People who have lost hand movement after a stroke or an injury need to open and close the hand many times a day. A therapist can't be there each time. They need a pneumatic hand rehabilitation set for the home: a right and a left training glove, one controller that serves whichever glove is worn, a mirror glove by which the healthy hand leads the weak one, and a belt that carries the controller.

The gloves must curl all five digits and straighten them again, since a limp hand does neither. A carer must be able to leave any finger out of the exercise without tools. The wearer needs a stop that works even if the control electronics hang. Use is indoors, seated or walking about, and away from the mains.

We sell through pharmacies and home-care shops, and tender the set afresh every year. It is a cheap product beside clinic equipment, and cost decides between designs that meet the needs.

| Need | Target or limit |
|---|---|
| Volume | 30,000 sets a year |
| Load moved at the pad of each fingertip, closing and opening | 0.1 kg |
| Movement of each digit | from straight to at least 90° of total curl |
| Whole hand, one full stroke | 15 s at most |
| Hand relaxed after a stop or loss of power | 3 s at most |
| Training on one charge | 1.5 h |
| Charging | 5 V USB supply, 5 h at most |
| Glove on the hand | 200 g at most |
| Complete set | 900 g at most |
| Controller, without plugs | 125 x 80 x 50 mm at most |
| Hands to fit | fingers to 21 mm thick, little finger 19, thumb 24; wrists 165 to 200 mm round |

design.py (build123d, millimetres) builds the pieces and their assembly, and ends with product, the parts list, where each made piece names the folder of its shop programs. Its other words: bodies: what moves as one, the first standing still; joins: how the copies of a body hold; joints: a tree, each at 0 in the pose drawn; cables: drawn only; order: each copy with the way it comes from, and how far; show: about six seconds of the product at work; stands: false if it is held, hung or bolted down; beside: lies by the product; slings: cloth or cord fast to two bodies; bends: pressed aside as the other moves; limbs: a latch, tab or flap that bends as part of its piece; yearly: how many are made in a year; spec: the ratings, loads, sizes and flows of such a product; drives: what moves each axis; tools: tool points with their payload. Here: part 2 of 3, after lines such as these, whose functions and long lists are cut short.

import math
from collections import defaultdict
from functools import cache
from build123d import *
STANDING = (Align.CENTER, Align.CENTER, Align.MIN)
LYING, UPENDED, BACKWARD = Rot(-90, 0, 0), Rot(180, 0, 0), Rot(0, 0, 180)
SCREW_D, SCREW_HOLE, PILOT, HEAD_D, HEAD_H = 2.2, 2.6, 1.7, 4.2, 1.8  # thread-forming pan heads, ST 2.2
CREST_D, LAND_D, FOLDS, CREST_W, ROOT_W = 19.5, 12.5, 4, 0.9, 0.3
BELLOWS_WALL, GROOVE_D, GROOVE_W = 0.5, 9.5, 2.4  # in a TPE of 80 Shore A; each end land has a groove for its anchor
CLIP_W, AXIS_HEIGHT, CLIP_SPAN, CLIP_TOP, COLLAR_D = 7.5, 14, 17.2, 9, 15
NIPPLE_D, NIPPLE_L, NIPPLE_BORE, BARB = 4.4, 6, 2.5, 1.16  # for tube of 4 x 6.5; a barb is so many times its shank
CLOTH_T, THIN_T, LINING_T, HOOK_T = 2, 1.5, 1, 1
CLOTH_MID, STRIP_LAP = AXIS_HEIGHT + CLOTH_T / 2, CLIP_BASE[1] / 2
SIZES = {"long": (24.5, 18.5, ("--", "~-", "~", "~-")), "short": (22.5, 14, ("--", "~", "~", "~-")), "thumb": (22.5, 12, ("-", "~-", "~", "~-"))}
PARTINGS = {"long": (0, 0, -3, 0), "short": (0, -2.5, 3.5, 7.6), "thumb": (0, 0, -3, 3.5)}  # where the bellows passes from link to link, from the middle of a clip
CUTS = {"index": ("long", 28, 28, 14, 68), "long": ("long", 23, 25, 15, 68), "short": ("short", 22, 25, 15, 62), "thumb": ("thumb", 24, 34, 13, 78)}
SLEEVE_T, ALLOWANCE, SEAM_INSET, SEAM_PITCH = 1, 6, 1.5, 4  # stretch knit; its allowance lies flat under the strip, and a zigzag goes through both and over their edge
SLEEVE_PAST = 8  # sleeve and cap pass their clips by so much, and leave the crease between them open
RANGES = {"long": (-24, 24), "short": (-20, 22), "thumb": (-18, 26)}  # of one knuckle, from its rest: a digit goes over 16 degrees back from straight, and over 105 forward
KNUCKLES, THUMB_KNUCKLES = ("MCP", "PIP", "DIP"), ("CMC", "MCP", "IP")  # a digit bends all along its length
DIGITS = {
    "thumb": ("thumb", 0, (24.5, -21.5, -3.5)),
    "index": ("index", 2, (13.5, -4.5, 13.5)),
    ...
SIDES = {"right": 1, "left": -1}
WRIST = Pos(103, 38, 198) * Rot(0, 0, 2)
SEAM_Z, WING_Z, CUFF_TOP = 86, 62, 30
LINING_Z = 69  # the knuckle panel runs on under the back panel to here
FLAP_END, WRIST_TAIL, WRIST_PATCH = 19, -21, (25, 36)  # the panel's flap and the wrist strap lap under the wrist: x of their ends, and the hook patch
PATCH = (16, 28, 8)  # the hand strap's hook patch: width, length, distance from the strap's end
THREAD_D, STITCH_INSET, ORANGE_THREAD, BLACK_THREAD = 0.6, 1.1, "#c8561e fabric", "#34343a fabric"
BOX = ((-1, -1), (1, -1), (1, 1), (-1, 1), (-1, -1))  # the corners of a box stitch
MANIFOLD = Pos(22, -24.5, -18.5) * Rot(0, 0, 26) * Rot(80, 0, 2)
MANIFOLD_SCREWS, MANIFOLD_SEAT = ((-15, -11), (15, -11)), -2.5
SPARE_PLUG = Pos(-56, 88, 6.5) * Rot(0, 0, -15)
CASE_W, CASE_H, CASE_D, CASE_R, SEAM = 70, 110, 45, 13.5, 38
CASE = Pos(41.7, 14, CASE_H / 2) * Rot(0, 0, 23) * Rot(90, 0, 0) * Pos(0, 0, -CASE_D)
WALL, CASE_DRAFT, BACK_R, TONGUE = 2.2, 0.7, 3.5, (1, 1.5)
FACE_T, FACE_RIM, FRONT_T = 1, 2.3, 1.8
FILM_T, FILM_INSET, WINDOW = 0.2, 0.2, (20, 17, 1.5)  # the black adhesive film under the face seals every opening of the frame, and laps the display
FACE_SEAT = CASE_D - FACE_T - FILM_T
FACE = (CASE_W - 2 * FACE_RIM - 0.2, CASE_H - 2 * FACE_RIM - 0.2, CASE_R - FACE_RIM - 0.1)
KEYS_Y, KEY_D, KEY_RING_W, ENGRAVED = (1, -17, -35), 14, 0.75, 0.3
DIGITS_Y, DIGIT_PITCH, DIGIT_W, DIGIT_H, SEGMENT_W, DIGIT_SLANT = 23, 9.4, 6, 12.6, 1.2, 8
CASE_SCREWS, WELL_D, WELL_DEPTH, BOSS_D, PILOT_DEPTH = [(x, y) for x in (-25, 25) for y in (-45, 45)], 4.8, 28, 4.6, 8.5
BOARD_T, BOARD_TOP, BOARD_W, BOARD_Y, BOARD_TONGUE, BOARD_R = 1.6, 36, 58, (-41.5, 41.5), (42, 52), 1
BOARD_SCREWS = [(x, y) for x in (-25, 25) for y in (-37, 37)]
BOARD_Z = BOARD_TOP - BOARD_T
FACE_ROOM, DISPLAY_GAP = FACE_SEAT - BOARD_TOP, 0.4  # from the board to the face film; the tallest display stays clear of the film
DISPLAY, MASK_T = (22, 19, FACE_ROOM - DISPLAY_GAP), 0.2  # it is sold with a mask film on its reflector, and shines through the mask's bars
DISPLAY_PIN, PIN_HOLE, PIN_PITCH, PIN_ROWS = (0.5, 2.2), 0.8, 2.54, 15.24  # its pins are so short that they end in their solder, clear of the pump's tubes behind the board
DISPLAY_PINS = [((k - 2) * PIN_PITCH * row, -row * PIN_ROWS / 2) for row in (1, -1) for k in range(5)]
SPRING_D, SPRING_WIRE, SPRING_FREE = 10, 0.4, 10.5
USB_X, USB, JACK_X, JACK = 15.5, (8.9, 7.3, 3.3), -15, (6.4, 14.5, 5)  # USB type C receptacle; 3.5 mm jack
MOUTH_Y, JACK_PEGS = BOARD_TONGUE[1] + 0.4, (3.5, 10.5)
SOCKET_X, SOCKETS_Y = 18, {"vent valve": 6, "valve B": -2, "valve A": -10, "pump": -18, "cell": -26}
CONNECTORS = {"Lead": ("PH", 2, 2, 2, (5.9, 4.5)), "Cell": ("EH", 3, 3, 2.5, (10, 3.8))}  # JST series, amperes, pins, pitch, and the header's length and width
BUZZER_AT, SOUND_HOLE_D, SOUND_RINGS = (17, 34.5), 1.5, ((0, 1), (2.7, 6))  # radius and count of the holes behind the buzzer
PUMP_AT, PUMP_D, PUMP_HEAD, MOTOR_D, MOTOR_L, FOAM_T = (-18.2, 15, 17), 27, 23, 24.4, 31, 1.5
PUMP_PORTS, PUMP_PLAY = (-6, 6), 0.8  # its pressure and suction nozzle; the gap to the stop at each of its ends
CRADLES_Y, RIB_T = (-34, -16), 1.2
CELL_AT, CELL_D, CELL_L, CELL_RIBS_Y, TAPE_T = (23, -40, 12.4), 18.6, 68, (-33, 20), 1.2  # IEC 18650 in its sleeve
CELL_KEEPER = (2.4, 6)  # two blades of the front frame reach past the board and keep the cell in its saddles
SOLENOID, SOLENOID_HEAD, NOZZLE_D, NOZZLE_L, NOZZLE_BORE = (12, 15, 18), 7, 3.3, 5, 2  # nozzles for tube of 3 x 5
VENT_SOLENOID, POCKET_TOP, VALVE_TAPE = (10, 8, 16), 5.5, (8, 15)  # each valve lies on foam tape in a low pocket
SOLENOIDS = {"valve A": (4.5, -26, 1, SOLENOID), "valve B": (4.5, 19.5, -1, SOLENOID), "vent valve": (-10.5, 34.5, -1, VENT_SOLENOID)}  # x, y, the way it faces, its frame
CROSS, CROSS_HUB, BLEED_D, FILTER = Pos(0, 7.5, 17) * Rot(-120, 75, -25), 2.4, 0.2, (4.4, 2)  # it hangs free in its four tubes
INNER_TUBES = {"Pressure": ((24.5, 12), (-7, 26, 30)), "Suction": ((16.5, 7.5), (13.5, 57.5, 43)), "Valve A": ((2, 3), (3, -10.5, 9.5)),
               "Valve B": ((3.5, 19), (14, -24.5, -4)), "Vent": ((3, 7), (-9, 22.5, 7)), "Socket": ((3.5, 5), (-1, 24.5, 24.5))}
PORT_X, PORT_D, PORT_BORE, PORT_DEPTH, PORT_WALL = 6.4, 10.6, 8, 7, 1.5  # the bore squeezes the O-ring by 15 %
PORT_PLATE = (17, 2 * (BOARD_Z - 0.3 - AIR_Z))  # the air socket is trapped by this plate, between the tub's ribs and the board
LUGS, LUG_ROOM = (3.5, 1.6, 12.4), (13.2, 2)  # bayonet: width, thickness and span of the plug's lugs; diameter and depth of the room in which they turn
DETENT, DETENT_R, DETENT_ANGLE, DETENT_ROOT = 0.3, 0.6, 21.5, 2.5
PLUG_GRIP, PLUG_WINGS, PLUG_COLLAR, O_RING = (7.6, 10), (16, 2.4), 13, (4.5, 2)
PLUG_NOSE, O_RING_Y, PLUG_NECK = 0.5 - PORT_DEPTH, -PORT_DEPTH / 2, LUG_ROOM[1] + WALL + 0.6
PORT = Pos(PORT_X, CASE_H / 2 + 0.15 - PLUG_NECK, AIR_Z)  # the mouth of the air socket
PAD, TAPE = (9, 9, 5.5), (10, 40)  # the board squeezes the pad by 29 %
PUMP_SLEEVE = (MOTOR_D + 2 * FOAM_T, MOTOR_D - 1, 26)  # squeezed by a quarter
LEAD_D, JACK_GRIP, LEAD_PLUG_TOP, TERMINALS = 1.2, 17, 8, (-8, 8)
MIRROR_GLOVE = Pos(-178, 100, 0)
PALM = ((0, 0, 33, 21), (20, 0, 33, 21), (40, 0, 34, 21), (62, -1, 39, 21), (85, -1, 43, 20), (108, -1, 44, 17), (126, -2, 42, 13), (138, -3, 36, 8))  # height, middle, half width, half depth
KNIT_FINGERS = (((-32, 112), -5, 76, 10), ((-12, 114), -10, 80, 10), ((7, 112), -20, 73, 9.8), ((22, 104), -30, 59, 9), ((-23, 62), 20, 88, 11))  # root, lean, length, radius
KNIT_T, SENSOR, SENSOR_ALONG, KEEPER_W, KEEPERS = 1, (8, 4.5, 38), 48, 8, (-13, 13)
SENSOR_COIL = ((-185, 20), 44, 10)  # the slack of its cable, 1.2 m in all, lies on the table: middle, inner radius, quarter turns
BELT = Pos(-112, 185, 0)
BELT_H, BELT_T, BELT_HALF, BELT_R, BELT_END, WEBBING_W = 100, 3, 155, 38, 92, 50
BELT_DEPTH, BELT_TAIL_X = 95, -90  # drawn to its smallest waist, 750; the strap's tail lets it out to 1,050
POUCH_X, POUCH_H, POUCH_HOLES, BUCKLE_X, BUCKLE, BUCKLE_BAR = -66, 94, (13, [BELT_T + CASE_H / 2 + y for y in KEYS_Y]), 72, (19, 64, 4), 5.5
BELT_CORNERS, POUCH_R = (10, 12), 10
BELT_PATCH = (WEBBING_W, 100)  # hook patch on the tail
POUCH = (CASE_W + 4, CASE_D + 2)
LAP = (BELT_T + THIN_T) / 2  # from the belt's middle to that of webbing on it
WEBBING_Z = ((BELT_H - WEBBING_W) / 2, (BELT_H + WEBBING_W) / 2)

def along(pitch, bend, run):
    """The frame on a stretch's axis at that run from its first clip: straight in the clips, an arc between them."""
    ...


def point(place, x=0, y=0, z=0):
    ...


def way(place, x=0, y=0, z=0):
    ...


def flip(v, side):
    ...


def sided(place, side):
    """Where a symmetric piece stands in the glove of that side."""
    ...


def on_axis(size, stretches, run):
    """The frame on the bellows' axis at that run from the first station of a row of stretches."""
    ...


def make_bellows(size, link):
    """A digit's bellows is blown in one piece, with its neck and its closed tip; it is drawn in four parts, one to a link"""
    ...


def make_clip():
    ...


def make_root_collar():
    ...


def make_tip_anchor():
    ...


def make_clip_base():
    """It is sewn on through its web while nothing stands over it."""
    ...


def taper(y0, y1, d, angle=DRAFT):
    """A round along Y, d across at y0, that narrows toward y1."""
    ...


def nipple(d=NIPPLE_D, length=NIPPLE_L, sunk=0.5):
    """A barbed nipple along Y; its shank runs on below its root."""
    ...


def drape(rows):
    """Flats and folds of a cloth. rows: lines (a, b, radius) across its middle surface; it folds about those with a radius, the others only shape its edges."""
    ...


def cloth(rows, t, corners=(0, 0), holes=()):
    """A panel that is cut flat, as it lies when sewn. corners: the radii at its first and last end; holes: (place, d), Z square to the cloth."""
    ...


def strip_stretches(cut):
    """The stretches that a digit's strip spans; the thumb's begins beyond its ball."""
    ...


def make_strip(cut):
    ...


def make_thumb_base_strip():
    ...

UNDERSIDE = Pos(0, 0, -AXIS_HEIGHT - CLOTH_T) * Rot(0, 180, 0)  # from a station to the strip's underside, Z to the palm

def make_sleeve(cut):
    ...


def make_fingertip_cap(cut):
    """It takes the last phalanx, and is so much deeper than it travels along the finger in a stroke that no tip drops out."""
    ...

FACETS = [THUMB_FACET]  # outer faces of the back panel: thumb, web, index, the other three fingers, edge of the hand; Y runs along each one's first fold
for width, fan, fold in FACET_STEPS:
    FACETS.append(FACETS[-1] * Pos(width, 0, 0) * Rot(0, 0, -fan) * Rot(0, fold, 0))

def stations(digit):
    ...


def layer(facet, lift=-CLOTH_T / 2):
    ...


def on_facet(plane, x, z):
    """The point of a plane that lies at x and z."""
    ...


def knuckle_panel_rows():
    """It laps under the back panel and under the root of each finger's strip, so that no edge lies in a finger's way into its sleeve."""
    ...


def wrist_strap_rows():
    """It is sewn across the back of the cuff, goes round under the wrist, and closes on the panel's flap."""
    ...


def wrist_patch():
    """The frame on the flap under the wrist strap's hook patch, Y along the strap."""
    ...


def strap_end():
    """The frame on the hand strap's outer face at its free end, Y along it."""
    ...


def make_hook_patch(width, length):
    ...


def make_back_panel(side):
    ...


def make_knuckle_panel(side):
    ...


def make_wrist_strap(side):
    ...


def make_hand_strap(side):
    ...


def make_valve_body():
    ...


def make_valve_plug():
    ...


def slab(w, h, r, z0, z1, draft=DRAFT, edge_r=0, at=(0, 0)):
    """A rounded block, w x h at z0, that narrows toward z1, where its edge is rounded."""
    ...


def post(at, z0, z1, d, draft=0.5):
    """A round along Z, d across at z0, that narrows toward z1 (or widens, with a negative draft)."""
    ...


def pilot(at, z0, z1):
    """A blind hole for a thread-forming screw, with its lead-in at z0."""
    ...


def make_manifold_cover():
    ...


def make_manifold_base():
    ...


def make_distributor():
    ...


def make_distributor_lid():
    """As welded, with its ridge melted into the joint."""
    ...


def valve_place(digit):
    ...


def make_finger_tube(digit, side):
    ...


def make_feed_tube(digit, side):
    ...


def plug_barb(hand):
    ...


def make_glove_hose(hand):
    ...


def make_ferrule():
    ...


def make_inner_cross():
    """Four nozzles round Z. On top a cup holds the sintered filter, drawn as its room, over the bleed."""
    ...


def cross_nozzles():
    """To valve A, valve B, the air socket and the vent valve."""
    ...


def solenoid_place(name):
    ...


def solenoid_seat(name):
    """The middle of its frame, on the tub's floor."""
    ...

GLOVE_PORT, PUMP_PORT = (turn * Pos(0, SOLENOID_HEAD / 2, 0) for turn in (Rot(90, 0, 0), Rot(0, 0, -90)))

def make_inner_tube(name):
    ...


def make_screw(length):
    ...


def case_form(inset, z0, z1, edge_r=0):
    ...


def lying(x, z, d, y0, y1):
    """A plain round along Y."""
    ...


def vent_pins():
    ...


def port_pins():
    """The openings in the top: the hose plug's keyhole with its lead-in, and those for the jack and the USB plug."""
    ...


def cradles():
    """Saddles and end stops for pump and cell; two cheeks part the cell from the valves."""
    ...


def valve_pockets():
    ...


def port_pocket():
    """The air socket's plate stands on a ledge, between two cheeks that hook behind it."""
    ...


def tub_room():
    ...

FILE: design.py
@cache
def make_tub():
    with BuildPart() as tub:
        add([case_form(0, SEAM, 0, BACK_R), case_form(WALL - TONGUE[0], SEAM, SEAM + TONGUE[1])])
        add(tub_room(), mode=Mode.SUBTRACT)
        add([post(at, 1, WELL_DEPTH + FRONT_T, WELL_D + 3.4) for at in CASE_SCREWS] + [cradles(), valve_pockets(), port_pocket()])
        add([p for at in CASE_SCREWS for p in (post(at, -1, WELL_DEPTH, WELL_D + 0.55), post(at, 0, SEAM, SCREW_HOLE, 0))], mode=Mode.SUBTRACT)
        add([vent_pins(), port_pins()], mode=Mode.SUBTRACT)
        for radius, count in SOUND_RINGS:
            with Locations(BUZZER_AT), PolarLocations(radius, count):
                Cylinder(SOUND_HOLE_D / 2, WALL, align=STANDING, mode=Mode.SUBTRACT)
    return tub.part


def boss_cores(grow=0):
    """The long bosses are cored from the front, under the face panel."""
    return [post(at, CASE_D, WELL_DEPTH + FRONT_T + PILOT_DEPTH + 1.4, 2.4 + grow) for at in CASE_SCREWS]


def cell_keepers():
    x, root = BOARD_W / 2 + 0.3 + CELL_KEEPER[0] / 2, FACE_SEAT - FRONT_T + 0.5
    with BuildPart() as blades:
        add([slab(*CELL_KEEPER, 0.5, root, CELL_AT[2] + CELL_D / 2 - 4, 0.5, at=(x, y)) for y in CELL_RIBS_Y])
        add(lying(CELL_AT[0], CELL_AT[2], CELL_D + 0.3, -CASE_H, CASE_H), mode=Mode.SUBTRACT)
    return blades.part


@cache
def make_front_frame():
    floor = FACE_SEAT
    with BuildPart() as frame:
        add(case_form(0, SEAM, CASE_D, 1.8))
        add([case_form(WALL, SEAM - 1, floor - FRONT_T), case_form(WALL - TONGUE[0] - 0.15, SEAM - 1, SEAM + TONGUE[1] + 0.2), case_form(FACE_RIM, CASE_D + 1, floor)], mode=Mode.SUBTRACT)
        for places, foot in ((CASE_SCREWS, WELL_DEPTH + FRONT_T), (BOARD_SCREWS, BOARD_TOP)):
            add([post(at, foot, floor - 1, BOSS_D, -0.5) for at in places])
            add([p for at in places for p in pilot(at, foot, min(foot + PILOT_DEPTH, floor - 1.5))], mode=Mode.SUBTRACT)
        add(boss_cores(), mode=Mode.SUBTRACT)
        add(cell_keepers())
        add([slab(DISPLAY[0] + 0.8, DISPLAY[1] + 0.8, 0.5, SEAM, CASE_D, at=(0, DIGITS_Y))] + [post((0, y), SEAM, CASE_D, SPRING_D + 1.5) for y in KEYS_Y], mode=Mode.SUBTRACT)
    return frame.part


def segments():
    """Outlines of the display's fourteen bars."""
    w, h, t, slant = DIGIT_W / 2, DIGIT_H / 2, SEGMENT_W / 2, math.tan(math.radians(DIGIT_SLANT))
    bar = lambda half: [(-half, 0), (t - half, -t), (half - t, -t), (half, 0), (half - t, t), (t - half, t)]
    bars = [[(u, v + y) for u, v in bar(w - t)] for y in (-h, 0, h)] + [[(x - v, u + y) for u, v in bar(h / 2 - t)] for x in (-w, w) for y in (-h / 2, h / 2)]
    return [[(digit + x + slant * y, y) for x, y in outline] for digit in (-DIGIT_PITCH / 2, DIGIT_PITCH / 2) for outline in bars]


@cache
def make_face_panel():
    """An unbroken smoked lens; the display shines through it."""
    with BuildPart() as face:
        with BuildSketch():
            RectangleRounded(*FACE)
        extrude(amount=FACE_T)
        with BuildSketch(Plane.XY.offset(FACE_T)):  # rings by which a finger finds the touch keys
            with Locations([(0, y) for y in KEYS_Y]):
                Circle(KEY_D / 2)
                Circle(KEY_D / 2 - KEY_RING_W, mode=Mode.SUBTRACT)
        extrude(amount=-ENGRAVED, mode=Mode.SUBTRACT)
    return face.part


@cache
def make_face_film():
    with BuildPart() as film:
        with BuildSketch() as outline:
            RectangleRounded(*FACE)
            offset(outline.sketch, -FILM_INSET, mode=Mode.REPLACE)
            with Locations((0, DIGITS_Y)):
                RectangleRounded(*WINDOW, mode=Mode.SUBTRACT)
        extrude(amount=FILM_T)
    return film.part


def board_outline():
    half = [(BOARD_W / 2, BOARD_Y[0]), (BOARD_W / 2, BOARD_Y[1]), (BOARD_TONGUE[0] / 2, BOARD_Y[1]), (BOARD_TONGUE[0] / 2, BOARD_TONGUE[1])]
    return half + [(-x, y) for x, y in reversed(half)]


@cache
def make_board():
    with BuildPart() as board:
        with BuildSketch() as outline:
            Polygon(*board_outline(), align=None)
            fillet(outline.vertices(), BOARD_R)
            with Locations(BOARD_SCREWS):
                Circle(SCREW_HOLE / 2, mode=Mode.SUBTRACT)
            with Locations([(JACK_X, MOUTH_Y - back) for back in JACK_PEGS]):
                Circle(0.75, mode=Mode.SUBTRACT)
            with Locations((0, DIGITS_Y)), Locations(DISPLAY_PINS):
                Circle(PIN_HOLE / 2, mode=Mode.SUBTRACT)
        extrude(amount=BOARD_T)
    return board.part


def pipe(d, bore, length):
    with BuildPart() as piece:
        Cylinder(d / 2, length, align=STANDING)
        Cylinder(bore / 2, length, align=STANDING, mode=Mode.SUBTRACT)
    return piece.part


def block(w, d, h):
    with BuildPart() as piece:
        Box(w, d, h, align=STANDING)
    return piece.part


@cache
def make_touch_spring():
    return pipe(SPRING_D, SPRING_D - 2 * SPRING_WIRE, FACE_ROOM)


@cache
def make_pump_sleeve():
    return pipe(*PUMP_SLEEVE)


@cache
def make_foam_pad():
    return block(*PAD)


@cache
def make_cell_tape():
    return block(*TAPE, TAPE_T)


@cache
def make_valve_tape():
    return block(*VALVE_TAPE, TAPE_T)


@cache
def make_display():
    with BuildPart() as display:
        Box(*DISPLAY[:2], DISPLAY[2] - MASK_T, align=STANDING)
        with Locations(DISPLAY_PINS):
            Cylinder(DISPLAY_PIN[0] / 2, DISPLAY_PIN[1], align=(Align.CENTER, Align.CENTER, Align.MAX))
    return display.part


@cache
def make_display_mask():
    with BuildPart() as mask:
        with BuildSketch():
            Rectangle(*DISPLAY[:2])
            for outline in segments():
                Polygon(*outline, align=None, mode=Mode.SUBTRACT)
        extrude(amount=MASK_T)
    return mask.part


@cache
def make_usb_socket():
    w, deep, h = USB
    with BuildPart() as socket:
        with BuildSketch(Plane.XZ):
            SlotOverall(w, h)
        extrude(amount=deep)
        with BuildSketch(Plane.XZ):
            SlotOverall(8.34, 2.56)
            Rectangle(6.7, 0.7, mode=Mode.SUBTRACT)
        extrude(amount=6.2, mode=Mode.SUBTRACT)
    return socket.part


@cache
def make_jack():
    with BuildPart() as jack:
        Box(*JACK, align=(Align.CENTER, Align.MAX, Align.CENTER))
        add(lying(0, 0, 3.5, -14.1, 1), mode=Mode.SUBTRACT)
    return jack.part


@cache
def make_jack_plug():
    with BuildPart() as plug:
        add([lying(0, 0, 3.5, -14, 0), lying(0, 0, 6, 0, JACK_GRIP - 5), taper(JACK_GRIP - 5, JACK_GRIP, 5, 8)])
    return plug.part


@cache
def make_lead_socket(kind):
    length, width = CONNECTORS[kind][-1]
    with BuildPart() as socket:
        Box(length, width, 6, align=STANDING)
        with Locations((0, 0, 1.5)):
            Box(length - 1, width - 1.1, 6, align=STANDING, mode=Mode.SUBTRACT)
        with Locations((0, width / 2 - 0.25, 2.5)):
            Box(1.2, 1, 6, align=STANDING, mode=Mode.SUBTRACT)  # keyway
    return socket.part


@cache
def make_lead_plug(kind):
    length, width = CONNECTORS[kind][-1]
    with BuildPart() as plug:
        with Locations((0, 0, 1.5)):
            Box(length - 1, width - 1.06, 4.5, align=STANDING)
        with Locations((0, width / 2 - 0.35, 2.6)):
            Box(1, 0.6, 3.4, align=STANDING)  # key
        with Locations((0, 0, 6)):
            Box(length - 0.1, width - 0.1, LEAD_PLUG_TOP - 6, align=STANDING)
    return plug.part


@cache
def make_pump():
    """Along Y, from the top of its head, on which both nozzles stand."""
    end, nozzles = -PUMP_HEAD - MOTOR_L, [Pos(x, 0, 0) for x in PUMP_PORTS]
    with BuildPart() as pump:
        with BuildSketch(Plane.XY):
            r, m = PUMP_D / 2, MOTOR_D / 2
            Polygon((0, 0), (0, end - 2), (3.2, end - 2), (3.2, end), (m - 0.6, end), (m, end + 0.6), (m, -PUMP_HEAD), (r, -PUMP_HEAD), (r, -9), (r - 0.6, -9), (r - 0.6, -8), (r, -8), (r, -0.6), (r - 0.6, 0), align=None)
        revolve(axis=Axis.Y)
        add([at * nipple(NOZZLE_D, NOZZLE_L) for at in nozzles])
        add([at * lying(0, 0, NOZZLE_BORE, -1, NOZZLE_L) for at in nozzles], mode=Mode.SUBTRACT)
        with Locations([(0, end - 1.5, t) for t in TERMINALS]):
            Box(2, 3, 0.5)
    return pump.part


def solenoid(size, top):
    """A coil in its steel frame, which ends at top; the room's air passes through its core."""
    w, d, length = size
    with BuildPart() as coil:
        with Locations((0, 0, top - length / 2)):
            Box(w, d, length)
            Box(w - 2, d, length - 2, mode=Mode.SUBTRACT)
            Cylinder(min(w, d) / 2 - 0.3, length)
        with Locations((0, 0, top - length)):
            Cylinder(1, 8, mode=Mode.SUBTRACT)
    return coil.part


@cache
def make_solenoid_valve():
    """Glove port along Z, pump port along X; drawn with the glove port open."""
    coil = solenoid(SOLENOID, -SOLENOID_HEAD / 2)
    with BuildPart() as valve:
        Box(SOLENOID_HEAD, SOLENOID_HEAD, SOLENOID_HEAD)
        add([coil, *(port * nipple(NOZZLE_D, NOZZLE_L) for port in (GLOVE_PORT, PUMP_PORT))])
        for turn in ((0, 0, 0), (0, 90, 0)):
            Cylinder(NOZZLE_BORE / 2, SOLENOID_HEAD / 2 + NOZZLE_L, rotation=turn, align=STANDING, mode=Mode.SUBTRACT)
        Box(3, 3, 3, mode=Mode.SUBTRACT)
    return valve.part


@cache
def make_vent_valve():
    """Its nozzle is along Z; drawn shut, as it is while the set runs."""
    coil = solenoid(VENT_SOLENOID, 0)
    with BuildPart() as valve:
        add([coil, Rot(90, 0, 0) * nipple(NOZZLE_D, NOZZLE_L)])
        Cylinder(NOZZLE_BORE / 2, NOZZLE_L, align=STANDING, mode=Mode.SUBTRACT)
    return valve.part


@cache
def make_cell():
    with BuildPart() as cell:
        add(lying(0, 0, CELL_D, 0, CELL_L))
        chamfer(cell.edges().filter_by(GeomType.CIRCLE), 0.5)
    return cell.part


def socket_bore():
    return [taper(0, -PORT_DEPTH, PORT_BORE + 0.06, 0.5), taper(0, -0.8, PORT_BORE + 1, 30), taper(-1, -PORT_DEPTH - PORT_WALL - NOZZLE_L, NOZZLE_BORE, 0.5)]


@cache
def make_air_socket():
    """Its rim bears on the tub's wall. Two stops end the plug's quarter turn, and two quarters of the rim, cut free, click in behind its lugs."""
    (room, deep), floor, (w, h) = LUG_ROOM, -PORT_DEPTH - PORT_WALL, PORT_PLATE
    free_end, pip = LUGS[0] / 2, math.hypot(LUGS[0], LUGS[2]) / 2 - DETENT + DETENT_R
    with BuildPart() as socket:
        with BuildSketch(Plane.XZ):
            RectangleRounded(w, h, 1)
            with Locations([(side * (free_end - 1 + w / 2), side * (DETENT_ROOT + h / 2)) for side in (-1, 1)]):
                Rectangle(w, h, mode=Mode.SUBTRACT)
            Circle(PORT_D / 2)
        extrude(amount=PORT_WALL)
        with BuildSketch(Plane.XZ):
            Circle(room / 2 + PORT_WALL)
            Circle(room / 2, mode=Mode.SUBTRACT)
            with Locations([(side * (free_end - 0.5), side * room / 2) for side in (-1, 1)]):
                Rectangle(1, 4, mode=Mode.SUBTRACT)
            with Locations([(side * (LUGS[0] + RIB_T + 0.3) / 2, -side * (room / 2 - 1.2)) for side in (-1, 1)]):
                Rectangle(RIB_T, 2.6)
            with PolarLocations(pip, 2, 90 - DETENT_ANGLE):
                Circle(DETENT_R)
        extrude(amount=-deep)
        add([taper(-PORT_WALL, floor + 0.3, PORT_D, 0.5), taper(floor + 0.3, floor, PORT_D - 0.2, 84), BACKWARD * Pos(0, -floor, 0) * nipple(NOZZLE_D, NOZZLE_L)])
        add(socket_bore(), mode=Mode.SUBTRACT)
    return socket.part


PLUG_ENDS = (PLUG_NOSE, PLUG_NECK + PLUG_GRIP[1] + NIPPLE_L)


def plug_bores():
    return [taper(end, sum(PLUG_ENDS) / 2, NIPPLE_BORE + 0.1, 0.5) for end in PLUG_ENDS]


@cache
def make_hose_plug():
    d, top, (seat, cord) = PLUG_GRIP[0], PLUG_NECK + PLUG_GRIP[1], O_RING
    nose, groove, collar = (PORT_BORE - 0.25) / 2, seat / 2 + 0.05, PLUG_COLLAR / 2
    with BuildPart() as plug:
        with BuildSketch(Plane.XY):
            Polygon((0, PLUG_NOSE), (nose - 0.5, PLUG_NOSE), (nose, PLUG_NOSE + 0.8), (nose, O_RING_Y - 0.7 * cord), (groove, O_RING_Y - 0.7 * cord), (groove, O_RING_Y + 0.7 * cord), (nose, O_RING_Y + 0.7 * cord),
                    (nose, PLUG_NECK), (collar, PLUG_NECK + 0.1), (collar, PLUG_NECK + 1.8), (d / 2, PLUG_NECK + 2.5), (d / 2, top - 0.1), (0, top), align=None)
        revolve(axis=Axis.Y)
        with Locations((0, LUG_ROOM[1] - LUGS[1] / 2, 0)):
            Box(*LUGS)
        with BuildSketch(Plane.XY):
            with Locations((0, (PLUG_NECK + top) / 2)):
                RectangleRounded(PLUG_WINGS[0], PLUG_GRIP[1] - 0.6, 2)
        extrude(amount=PLUG_WINGS[1] / 2, both=True)
        add(Pos(0, top, 0) * nipple())
        add(plug_bores(), mode=Mode.SUBTRACT)
    return plug.part


@cache
def make_o_ring():
    with BuildPart() as seal:
        Torus(sum(O_RING) / 2, O_RING[1] / 2)
    return seal.part


# ---------------------------------------------------------------- Mirror glove and belt
def knit_finger(k):
    (x, z), lean, *_ = KNIT_FINGERS[k]
    return Pos(x, 0, z) * Rot(0, -lean, 0)


def hand_form(wall):
    with BuildPart() as hand:
        for k, (z, x, half_w, half_d) in enumerate(PALM):
            with BuildSketch(Plane.XY.offset(z - wall * (k in (0, len(PALM) - 1)))):
                with Locations((x, 0)):
                    Ellipse(half_w - wall, half_d - wall)
        loft()
        for k, (*_, length, r) in enumerate(KNIT_FINGERS):
            with BuildSketch(Plane(knit_finger(k) * Rot(90, 0, 0))):
                with Locations((0, length / 2)):
                    SlotCenterToCenter(length, 2 * (r - wall), rotation=90)
                split(bisect_by=Plane.YZ)
            revolve(axis=Axis(knit_finger(k).position, way(knit_finger(k), z=1)))
    return hand.part


@cache
def make_mirror_glove():
    outside, room = hand_form(0), hand_form(KNIT_T)
    with BuildPart() as glove:
        add(outside)
        add(room, mode=Mode.SUBTRACT)
    return glove.part


SENSOR_SEAT = knit_finger(1) * Pos(0, -KNIT_FINGERS[1][3], SENSOR_ALONG)


@cache
def make_finger_sensor():
    with BuildPart() as sensor:
        Box(*SENSOR, align=(Align.CENTER, Align.MAX, Align.CENTER))
        fillet(sensor.edges(), 1.2)
    return sensor.part


def upright(plan, low, high):
    """Rows for a band that stands on its edge; plan: (x, y, radius)."""
    return [(Vector(x, y, low), Vector(x, y, high), r) for x, y, r in plan]


def keeper_rows():
    x, y = SENSOR[0] / 2 + KNIT_T / 2, -SENSOR[1] - KNIT_T / 2
    return upright([(-8.8, 4.4, 0), (-x, y, 1.5 * KNIT_T), (x, y, 1.5 * KNIT_T), (8.8, 4.4, 0)], -KEEPER_W / 2, KEEPER_W / 2)


def belt_rows():
    return upright([(-BELT_HALF, BELT_R + 16, 0), (-BELT_HALF, 0, BELT_R), (BELT_END, 0, 0)], 0, BELT_H)


def pouch_rows():
    x, y, r = (POUCH[0] + THIN_T) / 2, -(BELT_T + THIN_T) / 2 - POUCH[1], 1.5 * THIN_T
    return upright([(-x - 9, -LAP, 0), (-x, -LAP, r), (-x, y, POUCH_R + THIN_T / 2), (x, y, POUCH_R + THIN_T / 2), (x, -LAP, r), (x + 9, -LAP, 0)], 0, POUCH_H)


def pouch_holes():
    """One over each key of the controller."""
    return [(Pos(0, -LAP - POUCH[1], z) * Rot(90, 0, 0), POUCH_HOLES[0]) for z in POUCH_HOLES[1]]


def pouch_floor_rows():
    return [(Vector(-POUCH[0] / 2, y, BELT_T / 2), Vector(POUCH[0] / 2, y, BELT_T / 2), 0) for y in (-BELT_T / 2, -BELT_T / 2 - POUCH[1])]


def round_the_bar(toward):
    """Webbing that comes along the belt, turns round a bar of the buckle and lies back on itself."""
    x, r = BUCKLE_X + toward * (BUCKLE[0] / 2 - BUCKLE_BAR - 1.2), 1.5 * THIN_T
    return [(x, -LAP, r), (x, -LAP - 2 * r - THIN_T - 0.3, r), (x + toward * 36, -LAP - THIN_T, 0)]


def belt_strap_rows():
    """Round the waist, through the buckle, and back on itself, where hook and loop hold its tail."""
    x, over, (*turn, (back, _, _)) = -BELT_HALF - LAP, THIN_T + HOOK_T, round_the_bar(1)
    corners = lambda out: [(BELT_HALF + out, BELT_DEPTH + out, BELT_R + out), (BELT_HALF + out, -LAP - out, BELT_R + out)]
    tail = [(back, -LAP - over, 20), *corners(over)[::-1], (BELT_TAIL_X, BELT_DEPTH + over, 0)]
    return upright([(x, BELT_R + 1, 0), (x, BELT_DEPTH, BELT_R), *corners(0), *turn, *tail], *WEBBING_Z)


def buckle_tab_rows():
    turn = round_the_bar(-1)
    return upright([(turn[-1][0], -LAP, 0), *turn], *WEBBING_Z)


@cache
def make_sensor_keeper():
    return cloth(keeper_rows(), KNIT_T)


@cache
def make_belt_panel():
    return cloth(belt_rows(), BELT_T, BELT_CORNERS)


@cache
def make_pouch():
    return cloth(pouch_rows(), THIN_T, holes=pouch_holes())


@cache
def make_pouch_floor():
    return cloth(pouch_floor_rows(), BELT_T, (0, POUCH_R))


@cache
def make_belt_strap():
    return cloth(belt_strap_rows(), THIN_T)


@cache
def make_buckle_tab():
    return cloth(buckle_tab_rows(), THIN_T)


@cache
def make_buckle():
    w, h, t = BUCKLE
    with BuildPart() as buckle:
        with BuildSketch():
            RectangleRounded(w, h, 4.5)
            RectangleRounded(w - 2 * BUCKLE_BAR, h - 2 * BUCKLE_BAR, 1.3, mode=Mode.SUBTRACT)
        extrude(amount=t / 2, both=True)
        fillet(buckle.edges().group_by(Axis.Z)[0] + buckle.edges().group_by(Axis.Z)[-1], 1.2)
    return buckle.part


# ---------------------------------------------------------------- Where the copies stand, what joins them, and the order in which they go in
PLACES, BODIES = defaultdict(list), defaultdict(list, base=[])
JOINS, JOINTS, DRIVES, SLINGS, BENDS, TOOLS, CABLES, ORDER, FLOWS = ([] for _ in range(9))
# A bellows of 15.5 effective diameter, 14 above the cloth's woven face, closes a knuckle with 0.21 N m at 80 kPa, and pulls it open with 0.132 N m at the 50 kPa of suction that the pump holds against the bleed.
# Its wall is a spring, and takes 0.02 N m of that with the hand fully open. The drives are listed by what is then left. A stroke takes 5 s at the least.
PUSH = math.pi * ((CREST_D + LAND_D) / 2 - BELLOWS_WALL) ** 2 / 4 * AXIS_HEIGHT / 1000
RATED_SUCTION_MPA, PEAK_SUCTION_MPA, PUMP_MPA, STROKE_S = 0.05, 0.052, 0.1, 5
WALL_RATE = 0.24  # N/mm of one stretch of folds
BELLOWS_PARTS = ("bellows", "knuckle bellows", "middle bellows", "tip bellows")


def put(piece, place, body=None, *joins):
    """Adds a copy; joins: (other copy, how)."""
    PLACES[piece].append(place)
    copy = f"{piece}-{len(PLACES[piece])}"
    if body:
        BODIES[body].append(copy)
    JOINS.extend([copy, other, how] for other, how in joins)
    return copy


def step(copies, direction=None, travel=None):
    copies = {"put": [copies] if isinstance(copies, str) else copies}
    return {**copies, "from": direction, "travel": travel} if direction else copies


def group(name, steps, direction=None, travel=None):
    return [{"group": name, "steps": steps}, step("@" + name, direction, travel)]


def stitch(finish, marks):
    """A seam's thread; marks: (body, point, direction)."""
    CABLES.append({"d": THREAD_D, "finish": finish, "through": [list(mark) for mark in marks]})


def straight_seams(*corners, finish=BLACK_THREAD, body="base"):
    for a, b in zip(corners, corners[1:]):
        stitch(finish, [(body, p, (b - a).normalized()) for p in (a, b)])

def edge_seam(cut, places, owners):
    """The zigzag that holds sleeve and cap: up one edge of the strip, round its tip and down the other. places, owners: the stations from the sleeve on, and their bodies."""
    (size, _, width, past, _), stretches, half_step = CUTS[cut], strip_stretches(cut)[1:], SEAM_PITCH / 2
    pitch, centre = SIZES[size][0], past - width / 2
    length = len(stretches) * pitch + centre + SLEEVE_PAST
    count, turns = round(length / half_step), round(math.pi * width / 2 / half_step)
    spine = [(owners[round(run / pitch)], places[0] * on_axis(size, stretches, run)) for run in (length * n / count - SLEEVE_PAST for n in range(count))]
    tip = [(owners[-1], places[-1] * Pos(0, centre, 0) * Rot(0, 0, 180 * n / turns)) for n in range(turns + 1)]
    bites = ((width / 2 - SEAM_INSET, -AXIS_HEIGHT + THREAD_D / 2), (width / 2 + THREAD_D / 2, -CLOTH_MID))
    rim = [*spine, *tip, *((body, place * BACKWARD) for body, place in spine[::-1])]
    stitch(ORANGE_THREAD, [(body, point(place, bites[n % 2][0], 0, bites[n % 2][1]), way(place, y=1)) for n, (body, place) in enumerate(rim)])


def build_digit(hand, digit, at, panel):
    """One bellows with its clips, and the cloth that they stand on. Gives the bellows' first part, the steps of sewing, and those of clipping it in."""
    cut, name, thumb = DIGITS[digit][0], f"{hand} {digit}", digit == "thumb"
    size, places = CUTS[cut][0], [at(s) for s in stations(digit)]
    (pitch, bend, links), (low, high), last = SIZES[size], RANGES[size], len(places) - 1
    bodies = [None] + [f"{name} {knuckle}" for knuckle in (THUMB_KNUCKLES if thumb else KNUCKLES)]
    starts = [len("".join(links[:link])) for link in range(len(links))]
    owners = [0] + [link for link, stretches in enumerate(links) for _ in stretches]
    parts = [put(f"{size.title()} {part}", places[k], body) for part, k, body in zip(BELLOWS_PARTS, starts, bodies)]
    wall = WALL_RATE * AXIS_HEIGHT ** 2 * math.radians(-low) / 1000
    for link in range(1, len(links)):
        pivot, body = places[starts[link]] * along(pitch, bend, pitch / 2) * Pos(0, 0, -AXIS_HEIGHT), bodies[link]
        JOINTS.append({"name": body, "type": "hinge", "on": bodies[link - 1] or "base", "moves": body, "at": pivot.position, "axis": way(pivot, x=-1), "range": [low, high], "flexes": parts[link]})
        # One air channel drives a digit's three knuckles together, and the finger shares out the bend; each is listed as a drive of its own
        DRIVES.append({"joint": body, "by": parts[link - 1:link + 1], "rated": round(PUSH * RATED_SUCTION_MPA - wall, 3), "peak": round(PUSH * PEAK_SUCTION_MPA - wall, 3), "speed": round((high - low) / STROKE_S)})

    # The strip runs on over all knuckles. It is sewn at its root and under every clip base; its joins name only the seams on the links of sleeve and cap
    root, sewing = last - len(strip_stretches(cut)), []
    held = (owners[root + 1], owners[-1])
    strip = put(f"{cut.title()} strip", places[root], bodies[held[0]])
    SLINGS.append([strip, *(bodies[link] for link in held)])
    pockets = [step(put(f"{cut.title()} {part}", places[n] * UNDERSIDE, bodies[owners[n]], (strip, "sew")), way(places[n], z=-1), 20) for part, n in (("sleeve", root + 1), ("fingertip cap", last))]
    carriers = [panel] * 2 + [strip] * (last - 1)
    if thumb:
        carriers[2] = put("Thumb base strip", places[1], bodies[1], (panel, "sew"))
        SLINGS.append([carriers[2], "base", bodies[1]])
        sewing.append(step(carriers[2], way(places[1], z=-1), 5))
    bases, clips = [], []
    for n, (place, link, carrier) in enumerate(zip(places, owners, carriers)):
        out, land, listed = way(place, z=1), parts[link + (n in starts[1:] and PARTINGS[size][link + 1] < 0)], carrier != strip or link in held
        base = put("Clip base", place * Pos(0, 0, -AXIS_HEIGHT), bodies[link], *[(carrier, "sew")] * listed)
        clip = put("Root collar" if n == 0 else "Tip anchor" if n == last else "Clip", place, bodies[link], (base, "snap"), (land, "snap"))
        bases.append(step(base, out, 5))
        clips.append(step(clip, out, 24))
        BENDS.extend([[strip, clip]] * (not listed))
        JOINS.extend([[clip, parts[link], "snap"]] * (land != parts[link] and not listed))  # its land lies in two parts of the bellows
    # The clip bases go on while the strip lies flat and open, then sleeve and cap; the base at the root is sewn last, through strip and panel.
    sewing += group(f"{name} stall", [step(strip), *bases[root + 1:], *pockets], way(places[root], z=1), 5) + bases[:root + 1]
    edge_seam(cut, places[root + 1:], [bodies[link] for link in owners[root + 1:]])
    x, y = CUTS[cut][1] / 2 - SEAM_INSET, STRIP_LAP - SEAM_INSET
    straight_seams(*(point(places[root], sx * x, sy * y, -AXIS_HEIGHT) for sx, sy in BOX), finish=ORANGE_THREAD, body=bodies[owners[root]] or "base")
    TOOLS.append({"on": clips[-1]["put"][0], "at": point(places[-1], z=-CLOTH_MID), "payload_kg": 0.1})
    inlet = point(CASE * Pos(PUMP_AT), PUMP_PORTS[0], 2) if hand == "right" else point(SPARE_PLUG, y=PLUG_NOSE + 1)
    FLOWS.append({"of": "air", "bar": 10 * PUMP_MPA, "in": inlet, "out": point(places[-1], y=-1), "open": {f"{name} valve": 0}, "shut": {f"{name} valve": 90}, "bore": 1.5})
    return parts[0], sewing, group(f"{name} bellows", [step(parts), clips[0]], way(places[0], z=1), 40) + clips[1:]


def build_glove(hand, side, plug):
    """Gives the steps that end with the manifold screwed shut round the glove's hose."""
    home, name = sided(WRIST, side), hand.title()
    at = lambda place: home * sided(place, side)
    manifold = at(MANIFOLD)
    out, down = way(manifold, z=1), way(manifold, y=-1)
    panel = put(f"{name} back panel", home)
    knuckle_panel = put(f"{name} knuckle panel", home, None, (panel, "sew"))
    sewing, piping = [step(panel), step(knuckle_panel, way(at(FACETS[3]), z=-1), 5)], []
    # Each strap is sewn at one end; at the other its hook patch takes hold anywhere on the panel's loop face.
    w, length, start = PATCH
    for kind, seat, (across_it, along_it) in (("wrist", wrist_patch(), WRIST_PATCH), ("hand", strap_end() * Pos(0, start + length / 2, -THIN_T - HOOK_T), (w, length))):
        strap = put(f"{name} {kind} strap", home, None, (panel, "sew"))
        sewing += [step(put(f"{kind.title()} hook patch", at(seat), None, (strap, "sew")), way(at(seat), z=1), 5), {"put": [strap], "in_place": "wound"}]
        straight_seams(*(point(at(seat), x * across_it / 2, y * along_it / 2, HOOK_T + THIN_T) for x, y in BOX))
    for flat, facet in zip(drape(wrist_strap_rows())[0][1:], FACETS[2:4]):  # the two seams of the strap across the cuff
        for ends, inward in ((flat[:2], STITCH_INSET), (flat[2:], -STITCH_INSET)):
            straight_seams(*(point(home, *flip(p + way(facet, y=inward, z=THIN_T / 2), side)) for p in ends))
    for flat, facet in zip(drape(knuckle_panel_rows())[0], FACETS[2:4]):  # the two seams that hold the knuckle panel under the back panel
        ends = flat[0], flat[len(flat) // 2 - 1]
        for rise in (ALLOWANCE, SEAM_Z - LINING_Z - SEAM_INSET):
            straight_seams(*(point(home, *flip(on_facet(layer(facet, 0), p.X, LINING_Z + rise), side)) for p in ends))
    distributor = put("Distributor", manifold)
    feeds = {}
    for digit in DIGITS:
        neck, sewn, clipped = build_digit(hand, digit, at, panel)
        place, joint = at(valve_place(digit)), f"{hand} {digit} valve"
        upper = put(f"{name} {digit} tube", home, None, (neck, "press"))
        valve, turning = put("Valve body", place, None, (upper, "press")), put("Valve plug", place, joint)
        feeds[digit] = put(f"{name} {digit} feed tube", home, None, (valve, "press"), (distributor, "press"))
        JOINTS.append({"name": joint, "type": "hinge", "on": "base", "moves": joint, "at": place.position, "axis": way(place, z=1), "holds_by": [valve, turning]})
        sewing += sewn
        piping += clipped + [step(upper, way(at(stations(digit)[0]), y=-1), 7), step([valve, turning], way(place, y=-1), 7)]
        piping += [step(feeds[digit], way(place, y=-1), 7)] * (digit != "thumb")
    lid = put("Distributor lid", manifold, None, (distributor, "weld"))
    hose = put(f"{name} glove hose", Pos(), None, (distributor, "press"), (plug, "press"))
    piping += group(f"{hand} distributor", [step(distributor), step(lid, -out, 3)], down, 12) + [step(feeds["thumb"], down, 8), step(hose, down, 8)]
    piping += [step(put("Ferrule", plug_barb(hand) * Pos(0, 0.5, 0) * LYING, None, (hose, "crimp")), way(plug_barb(hand), y=-1), 7)]
    piping += [step(put("Manifold base", manifold), -out, 8), step(put("Manifold cover", manifold), out, 12)]
    return sewing + piping + [step([put("Short screw", manifold * Pos(*xy, MANIFOLD_SEAT) * UPENDED) for xy in MANIFOLD_SCREWS], -out, 10)]


def lead(finish, *marks):
    """A wire in the controller; marks: (point, direction) in its frame."""
    CABLES.append({"d": LEAD_D, "finish": finish, "through": [["base", point(CASE, *p), way(CASE, *d)] for p, d in marks]})


def build_controller():
    """Gives the steps, and the hose plug."""
    up, front = way(CASE, y=1), way(CASE, z=1)
    tub = put("Tub", CASE)
    pump = put("Pump", CASE * Pos(PUMP_AT))
    sleeve = put("Pump sleeve", CASE * Pos(PUMP_AT) * Pos(0, -PUMP_HEAD - MOTOR_L + 2, 0) * LYING, None, (pump, "press"), (tub, "glue"))
    valve_tapes = [put("Valve tape", CASE * Pos(*solenoid_seat(name), WALL), None, (tub, "glue")) for name in SOLENOIDS]
    valve_a, valve_b, vent = (put("Vent valve" if name == "vent valve" else "Solenoid valve", CASE * solenoid_place(name), None, (on, "glue")) for name, on in zip(SOLENOIDS, valve_tapes))
    cross, socket = put("Inner cross", CASE * CROSS), put("Air socket", CASE * PORT)
    ends = ((pump, valve_a), (pump, valve_b), (valve_a, cross), (valve_b, cross), (vent, cross), (cross, socket))
    pressure, suction, from_a, from_b, to_vent, to_socket = (put(f"{name} tube", CASE, None, *((end, "press") for end in pair)) for name, pair in zip(INNER_TUBES, ends))
    legs = [step(leg, way(CASE * CROSS * nozzle, y=1), 6) for leg, nozzle in zip((from_a, from_b, to_socket, to_vent), cross_nozzles())]
    air_unit = [step(cross), *legs, step(valve_a, -up, 6), *(step(end, up, 6) for end in (valve_b, vent, socket)), step([pressure, suction], front, 6)]
    air_unit += group("pump", [step(pump), step(sleeve, -up, 32)], -up, 6)
    tape = put("Cell tape", CASE * Pos(CELL_AT[0], sum(CELL_RIBS_Y) / 2, WALL), None, (tub, "glue"))
    cell = put("Cell", CASE * Pos(CELL_AT), None, (tape, "glue"))
    pad = put("Foam pad", CASE * Pos(PUMP_AT) * Pos(0, -16, PUMP_D / 2), None, (pump, "glue"))

    frame, board = put("Front frame", CASE), put("Board", CASE * Pos(0, 0, BOARD_Z))
    soldered = lambda piece, place: put(piece, CASE * place, None, (board, "solder"))
    facing = [soldered("Display", Pos(0, DIGITS_Y, BOARD_TOP)), put("Display mask", CASE * Pos(0, DIGITS_Y, BOARD_TOP + DISPLAY[2] - MASK_T))]
    facing += [soldered("Touch spring", Pos(0, ky, BOARD_TOP)) for ky in KEYS_Y]
    jack_place = Pos(JACK_X, MOUTH_Y, BOARD_Z - JACK[2] / 2)
    behind, plugs = [soldered("USB socket", Pos(USB_X, MOUTH_Y, BOARD_Z - USB[2] / 2)), soldered("Jack", jack_place)], []
    for load, sy in SOCKETS_Y.items():
        kind, place = "Cell" if load == "cell" else "Lead", Pos(SOCKET_X, sy, BOARD_Z) * UPENDED
        behind.append(soldered(f"{kind} socket", place))
        plugs.append(put(f"{kind} plug", CASE * place, None, (behind[-1], "press")))
    board_screws = [put("Short screw", CASE * Pos(*xy, BOARD_Z) * UPENDED) for xy in BOARD_SCREWS]
    case_screws = [put("Long screw", CASE * Pos(*xy, WELL_DEPTH) * UPENDED) for xy in CASE_SCREWS]
    film = put("Face film", CASE * Pos(0, 0, FACE_SEAT), None, (frame, "glue"))
    face = put("Face panel", CASE * Pos(0, 0, FACE_SEAT + FILM_T), None, (film, "glue"))
    lid = [step(board), step(facing, front, 10), step(behind, -front, 10), step(frame, front, 20), step(board_screws, -front, 10), step(plugs, -front, 8)]
    plug = put("Hose plug", CASE * PORT)
    seal = put("O-ring", CASE * PORT * Pos(0, O_RING_Y, 0) * LYING, None, (socket, "press"))
    jack_plug = put("Jack plug", CASE * jack_place, None, (behind[1], "press"))

    # Each lead has a loop, so that it can be plugged while the front lies open beside the tub.
    plug_z, over, beside = BOARD_Z - LEAD_PLUG_TOP, BOARD_Z - LEAD_PLUG_TOP - 3, BOARD_W / 2

    def to_plug(load, k, side, kind="Lead"):
        _, _, pins, pitch, _ = CONNECTORS[kind]
        n = k - (pins - 1) / 2
        return [((SOCKET_X + side * 6, SOCKETS_Y[load] + 1.3 * n, over), (-side, 0, 0)), ((SOCKET_X + pitch * n, SOCKETS_Y[load], plug_z), (0, 0, 1))]

    pump_end, (a_x, a_y), (b_x, b_y), (vent_x, vent_y) = PUMP_AT[1] - PUMP_HEAD - MOTOR_L - 3, *map(solenoid_seat, SOLENOIDS)
    coil_top = WALL + TAPE_T + SOLENOID[0]
    for k, colour in enumerate(("red", "black")):
        z, apart = PUMP_AT[2] + TERMINALS[k], 1.3 * k
        lead(f"{colour} plastic", ((PUMP_AT[0], pump_end, z), (0, -1, 0)), ((-12, pump_end - 6, z + 2), (1, 0, 0.3)), ((2, -47, 22 + apart), (1, 0.3, 0.3)), ((10, -38 + apart, 30), (0, 1, 0)),
             ((10, -26 + apart, 27), (0.1, 1, -0.8)), *to_plug("pump", k, -1))
        lead(f"{colour} plastic", ((a_x + 4 + 1.5 * k, a_y, coil_top), (0, 0, 1)), ((18, -35 - apart, 29), (1, 0.4, 0.6)), ((24.5 + apart, -24, 32.5), (0.1, 1, 0)), ((28 + apart, -13, 28), (0.2, 0.7, -1)), *to_plug("valve A", k, 1))
        lead(f"{colour} plastic", ((b_x + 5.5, b_y + 2 * k, coil_top), (0, 0, 1)), ((16, b_y + 2 * k, 21), (1, 0, 0.2)), ((24.5 + apart, 25, 24), (0.2, -1, 0.3)), ((26 + apart, 13, 30), (0.2, -1, 0)),
             ((beside + apart, 3, 26), (0, -1, -1)), *to_plug("valve B", k, 1))
        lead(f"{colour} plastic", ((vent_x + VENT_SOLENOID[1] / 2 - 0.3, vent_y + 2, 7.5 + apart), (1, 0, 0)), ((12, vent_y + 2, 7.5 + apart), (1, 0, 0)), ((20 + apart, 35, 16), (0, -1, 1)), ((17 + apart, 24, 27), (0, -1, 0.6)),
             ((14 + apart, 14, 29), (-0.3, -1, -0.3)), *to_plug("vent valve", k, -1))
    for k, colour in enumerate(("white", "black", "red")):  # thermistor to pin 3, minus to pin 2, plus to pin 1
        apart = 1.3 * k
        lead(f"{colour} plastic", ((CELL_AT[0] - 7.5 + apart, CELL_AT[1], CELL_AT[2]), (0, -1, 0)), ((CELL_AT[0] - 7.5 + apart, CELL_AT[1] - 5, 18), (0, 0, 1)), ((19 + apart, -37, 24), (0.6, 1, 0.2)),
             ((25.5 + apart, -28, 29), (0.4, 1, 0.3)), ((28 + apart, -19, 27), (0, 0, -1)), ((27.5 + apart / 2, -23 - apart, over), (-0.5, -1, 0)), *to_plug("cell", 2 - k, 1, "Cell"))

    steps = [step(tub), step([tape, *valve_tapes], front, 40), step(cell, front, 40), *group("air unit", air_unit, front, 45), step(pad, front, 25)]
    steps += group("front", lid, front, 20) + [step(case_screws, -front, 40), *group("face", [step(face), step(film, -front, 5)], front, 5), step(jack_plug, up, 20)]
    steps += group("hose plug", [step(plug), step(seal, -up, 6)], up, 14)
    steps[-1]["turn"] = {"at": point(CASE * PORT), "axis": up, "angle": 90}
    return steps, plug, point(CASE * jack_place, y=JACK_GRIP)


def build_accessories(jack):
    """The mirror glove with its sensor, and the belt."""
    glove, seat = put("Mirror glove", MIRROR_GLOVE), MIRROR_GLOVE * SENSOR_SEAT
    sensor = put("Finger sensor", seat, None, (glove, "sew"))
    keepers = [put("Sensor keeper", seat * Pos(0, 0, z), None, (glove, "sew")) for z in KEEPERS]
    x, y, _ = MIRROR_GLOVE.position
    turns = [(Rot(0, 0, 90 * k), SENSOR_COIL[1] + k) for k in range(SENSOR_COIL[2])]
    slack = [(point(Pos(*SENSOR_COIL[0], 1) * turn, x=-radius), way(turn, y=-1)) for turn, radius in turns]
    marks = [(point(seat, 0, -SENSOR[1] / 2, -SENSOR[2] / 2), way(seat, z=-1)), ((x - 14, y - 22, 95), (-0.1, -0.05, -1)), ((x - 22, y - 28, 25), (0, -0.2, -1)), *slack,
             ((-70, -12, 1), (1, 0.2, 0)), ((-18, 40, 50), (0.1, 0.1, 1)), ((5, 38, 138), (0.5, -0.2, 0.6)), (jack, (0, 0, -1))]
    for core in (-1, 1):  # a twin lead
        CABLES.append({"d": LEAD_D, "finish": "grey rubber", "through": [["base", Vector(at) + Vector(core, -core, 0) * 0.4 * LEAD_D, on] for at, on in marks]})
    panel = put("Belt panel", BELT)
    floor, pouch = (put(piece, BELT * Pos(POUCH_X, 0, 0), None, (panel, "sew")) for piece in ("Pouch floor", "Pouch"))
    JOINS.append([floor, pouch, "sew"])
    tab, strap = (put(piece, BELT, None, (panel, "sew")) for piece in ("Buckle tab", "Belt strap"))
    buckle = put("Buckle", BELT * Pos(BUCKLE_X, -LAP - 1.5 * THIN_T - THIN_T / 2 - 0.15, BELT_H / 2) * Rot(90, 0, 0), None, (tab, "sew"))
    patch = put("Belt hook patch", BELT * Pos(BELT_TAIL_X + 2 + BELT_PATCH[1] / 2, BELT_DEPTH + THIN_T / 2, BELT_H / 2) * Rot(-90, 0, 90), None, (strap, "sew"))
    z, _, half_w, half_d = PALM[2]
    stitch(BLACK_THREAD, [("base", point(MIRROR_GLOVE, half_w * math.cos(a), half_d * math.sin(a), z), (-half_w * math.sin(a), half_d * math.cos(a), 0)) for a in (k * math.pi / 6 for k in range(13))])
    flap, hem, face = POUCH[0] / 2 + 7, 4, -BELT_T / 2
    straight_seams(*(point(BELT, px, face, pz) for px, pz in ((POUCH_X + flap + hem, hem), (BELT_END - 2 * hem, hem), (BELT_END - hem, 2 * hem), (BELT_END - hem, WEBBING_Z[0]))))
    straight_seams(*(point(BELT, px, face, BELT_H - pz) for px, pz in ((BELT_R - BELT_HALF, hem), (BELT_END - 2 * hem, hem), (BELT_END - hem, 2 * hem), (BELT_END - hem, WEBBING_Z[0]))))
    for side in (-1, 1):
        straight_seams(*(point(BELT, POUCH_X + side * flap, face - THIN_T, pz) for pz in (STITCH_INSET, POUCH_H - STITCH_INSET)))
    straight_seams(*(point(BELT, POUCH_X + side * (POUCH[0] / 2 - POUCH_R), face - POUCH[1] - THIN_T, POUCH_H - hem) for side in (-1, 1)))
    straight_seams(*(point(BELT, round_the_bar(-1)[-1][0] + hem, face - 2 * THIN_T - 0.6, pz + inward) for pz, inward in zip(WEBBING_Z, (STITCH_INSET, -STITCH_INSET))))
    ahead = (0, -1, 0)
    return [step(glove, (0, 0, 1), 20), step(sensor, ahead, 10), step(keepers, ahead, 15), step(panel, (0, 0, 1), 20), step(floor, ahead, 10), step(pouch, ahead, 55), step(buckle, ahead, 10),
            {"put": [tab], "along": buckle}, {"put": [strap], "in_place": "threaded"}, step(patch, (0, 0, 1), 55)]


controller_steps, hose_plug, jack_end = build_controller()
spare_plug, spare_seal = put("Hose plug", SPARE_PLUG), put("O-ring", SPARE_PLUG * Pos(0, O_RING_Y, 0) * LYING)
ORDER += controller_steps + group("right glove", build_glove("right", SIDES["right"], hose_plug), (0, 0, 1), 30)
ORDER += group("left glove", build_glove("left", SIDES["left"], spare_plug) + [step(copy, way(SPARE_PLUG, y=-1), 8) for copy in (spare_plug, spare_seal)], (0, 0, 1), 30)
ORDER += build_accessories(jack_end)


def copies(piece, shape):
    return [place * shape for place in PLACES[piece]]


if __name__ == "__main__":
    assembly = Compound(children=[
        *copies("Long bellows", make_bellows("long", 0)),  # Long bellows
        *copies("Long knuckle bellows", make_bellows("long", 1)),  # Long knuckle bellows
        *copies("Long middle bellows", make_bellows("long", 2)),  # Long middle bellows
        *copies("Long tip bellows", make_bellows("long", 3)),  # Long tip bellows
        *copies("Short bellows", make_bellows("short", 0)),  # Short bellows
        *copies("Short knuckle bellows", make_bellows("short", 1)),  # Short knuckle bellows
        *copies("Short middle bellows", make_bellows("short", 2)),  # Short middle bellows
        *copies("Short tip bellows", make_bellows("short", 3)),  # Short tip bellows
        *copies("Thumb bellows", make_bellows("thumb", 0)),  # Thumb bellows
        *copies("Thumb knuckle bellows", make_bellows("thumb", 1)),  # Thumb knuckle bellows
        *copies("Thumb middle bellows", make_bellows("thumb", 2)),  # Thumb middle bellows
        *copies("Thumb tip bellows", make_bellows("thumb", 3)),  # Thumb tip bellows
        *copies("Clip", make_clip()),  # Clip
        *copies("Root collar", make_root_collar()),  # Root collar
        *copies("Tip anchor", make_tip_anchor()),  # Tip anchor
        *copies("Clip base", make_clip_base()),  # Clip base
        *copies("Index strip", make_strip("index")),  # Index strip
        *copies("Long strip", make_strip("long")),  # Long strip
        *copies("Short strip", make_strip("short")),  # Short strip
        *copies("Thumb strip", make_strip("thumb")),  # Thumb strip
        *copies("Thumb base strip", make_thumb_base_strip()),  # Thumb base strip
        *copies("Index sleeve", make_sleeve("index")),  # Index sleeve
        *copies("Long sleeve", make_sleeve("long")),  # Long sleeve
        *copies("Short sleeve", make_sleeve("short")),  # Short sleeve
        *copies("Thumb sleeve", make_sleeve("thumb")),  # Thumb sleeve
        *copies("Index fingertip cap", make_fingertip_cap("index")),  # Index fingertip cap
        *copies("Long fingertip cap", make_fingertip_cap("long")),  # Long fingertip cap
        *copies("Short fingertip cap", make_fingertip_cap("short")),  # Short fingertip cap
        *copies("Thumb fingertip cap", make_fingertip_cap("thumb")),  # Thumb fingertip cap
        *copies("Hand hook patch", make_hook_patch(*PATCH[:2])),  # Hand hook patch
        *copies("Wrist hook patch", make_hook_patch(*WRIST_PATCH)),  # Wrist hook patch
        *copies("Right back panel", make_back_panel(1)),  # Right back panel
        *copies("Right knuckle panel", make_knuckle_panel(1)),  # Right knuckle panel
        *copies("Right wrist strap", make_wrist_strap(1)),  # Right wrist strap
        *copies("Right hand strap", make_hand_strap(1)),  # Right hand strap
        *copies("Right glove hose", make_glove_hose("right")),  # Right glove hose
        *copies("Right thumb tube", make_finger_tube("thumb", 1)),  # Right thumb tube
        *copies("Right thumb feed tube", make_feed_tube("thumb", 1)),  # Right thumb feed tube
        *copies("Right index tube", make_finger_tube("index", 1)),  # Right index tube
        *copies("Right index feed tube", make_feed_tube("index", 1)),  # Right index feed tube
        *copies("Right middle tube", make_finger_tube("middle", 1)),  # Right middle tube
        *copies("Right middle feed tube", make_feed_tube("middle", 1)),  # Right middle feed tube
        *copies("Right ring tube", make_finger_tube("ring", 1)),  # Right ring tube
        *copies("Right ring feed tube", make_feed_tube("ring", 1)),  # Right ring feed tube
        *copies("Right little tube", make_finger_tube("little", 1)),  # Right little tube
        *copies("Right little feed tube", make_feed_tube("little", 1)),  # Right little feed tube
        *copies("Left back panel", make_back_panel(-1)),  # Left back panel
        *copies("Left knuckle panel", make_knuckle_panel(-1)),  # Left knuckle panel
        *copies("Left wrist strap", make_wrist_strap(-1)),  # Left wrist strap
        *copies("Left hand strap", make_hand_strap(-1)),  # Left hand strap
        *copies("Left glove hose", make_glove_hose("left")),  # Left glove hose
        *copies("Left thumb tube", make_finger_tube("thumb", -1)),  # Left thumb tube
        *copies("Left thumb feed tube", make_feed_tube("thumb", -1)),  # Left thumb feed tube
        *copies("Left index tube", make_finger_tube("index", -1)),  # Left index tube
        *copies("Left index feed tube", make_feed_tube("index", -1)),  # Left index feed tube
        *copies("Left middle tube", make_finger_tube("middle", -1)),  # Left middle tube
        *copies("Left middle feed tube", make_feed_tube("middle", -1)),  # Left middle feed tube
        *copies("Left ring tube", make_finger_tube("ring", -1)),  # Left ring tube
        *copies("Left ring feed tube", make_feed_tube("ring", -1)),  # Left ring feed tube
        *copies("Left little tube", make_finger_tube("little", -1)),  # Left little tube
        *copies("Left little feed tube", make_feed_tube("little", -1)),  # Left little feed tube
        *copies("Valve body", make_valve_body()),  # Valve body
        *copies("Valve plug", make_valve_plug()),  # Valve plug
        *copies("Manifold cover", make_manifold_cover()),  # Manifold cover
        *copies("Manifold base", make_manifold_base()),  # Manifold base
        *copies("Distributor", make_distributor()),  # Distributor
        *copies("Distributor lid", make_distributor_lid()),  # Distributor lid
        *copies("Hose plug", make_hose_plug()),  # Hose plug
        *copies("Ferrule", make_ferrule()),  # Ferrule
        *copies("O-ring", make_o_ring()),  # O-ring
        *copies("Tub", make_tub()),  # Tub
        *copies("Front frame", make_front_frame()),  # Front frame
        *copies("Face panel", make_face_panel()),  # Face panel
        *copies("Face film", make_face_film()),  # Face film
        *copies("Board", make_board()),  # Board
        *copies("Display", make_display()),  # Display
        *copies("Display mask", make_display_mask()),  # Display mask
        *copies("Touch spring", make_touch_spring()),  # Touch spring
        *copies("USB socket", make_usb_socket()),  # USB socket
        *copies("Jack", make_jack()),  # Jack
        *copies("Jack plug", make_jack_plug()),  # Jack plug
        *copies("Lead socket", make_lead_socket("Lead")),  # Lead socket
        *copies("Lead plug", make_lead_plug("Lead")),  # Lead plug
        *copies("Cell socket", make_lead_socket("Cell")),  # Cell socket
        *copies("Cell plug", make_lead_plug("Cell")),  # Cell plug
        *copies("Pump", make_pump()),  # Pump
        *copies("Pump sleeve", make_pump_sleeve()),  # Pump sleeve
        *copies("Solenoid valve", make_solenoid_valve()),  # Solenoid valve
        *copies("Vent valve", make_vent_valve()),  # Vent valve
        *copies("Valve tape", make_valve_tape()),  # Valve tape
        *copies("Foam pad", make_foam_pad()),  # Foam pad
        *copies("Cell", make_cell()),  # Cell
        *copies("Cell tape", make_cell_tape()),  # Cell tape
        *copies("Air socket", make_air_socket()),  # Air socket
        *copies("Inner cross", make_inner_cross()),  # Inner cross
        *copies("Pressure tube", make_inner_tube("Pressure")),  # Pressure tube
        *copies("Suction tube", make_inner_tube("Suction")),  # Suction tube
        *copies("Valve A tube", make_inner_tube("Valve A")),  # Valve A tube
        *copies("Valve B tube", make_inner_tube("Valve B")),  # Valve B tube
        *copies("Vent tube", make_inner_tube("Vent")),  # Vent tube
        *copies("Socket tube", make_inner_tube("Socket")),  # Socket tube
        *copies("Short screw", make_screw(6.5)),  # Short screw
        *copies("Long screw", make_screw(9.5)),  # Long screw
        *copies("Mirror glove", make_mirror_glove()),  # Mirror glove
        *copies("Finger sensor", make_finger_sensor()),  # Finger sensor
        *copies("Sensor keeper", make_sensor_keeper()),  # Sensor keeper
        *copies("Belt panel", make_belt_panel()),  # Belt panel
        *copies("Pouch", make_pouch()),  # Pouch
        *copies("Pouch floor", make_pouch_floor()),  # Pouch floor
        *copies("Belt strap", make_belt_strap()),  # Belt strap
        *copies("Belt hook patch", make_hook_patch(*BELT_PATCH)),  # Belt hook patch
        *copies("Buckle tab", make_buckle_tab()),  # Buckle tab
        *copies("Buckle", make_buckle()),  # Buckle
    ])


def made(material, finish, **more):
    return {"material": material, "finish": finish, **more}
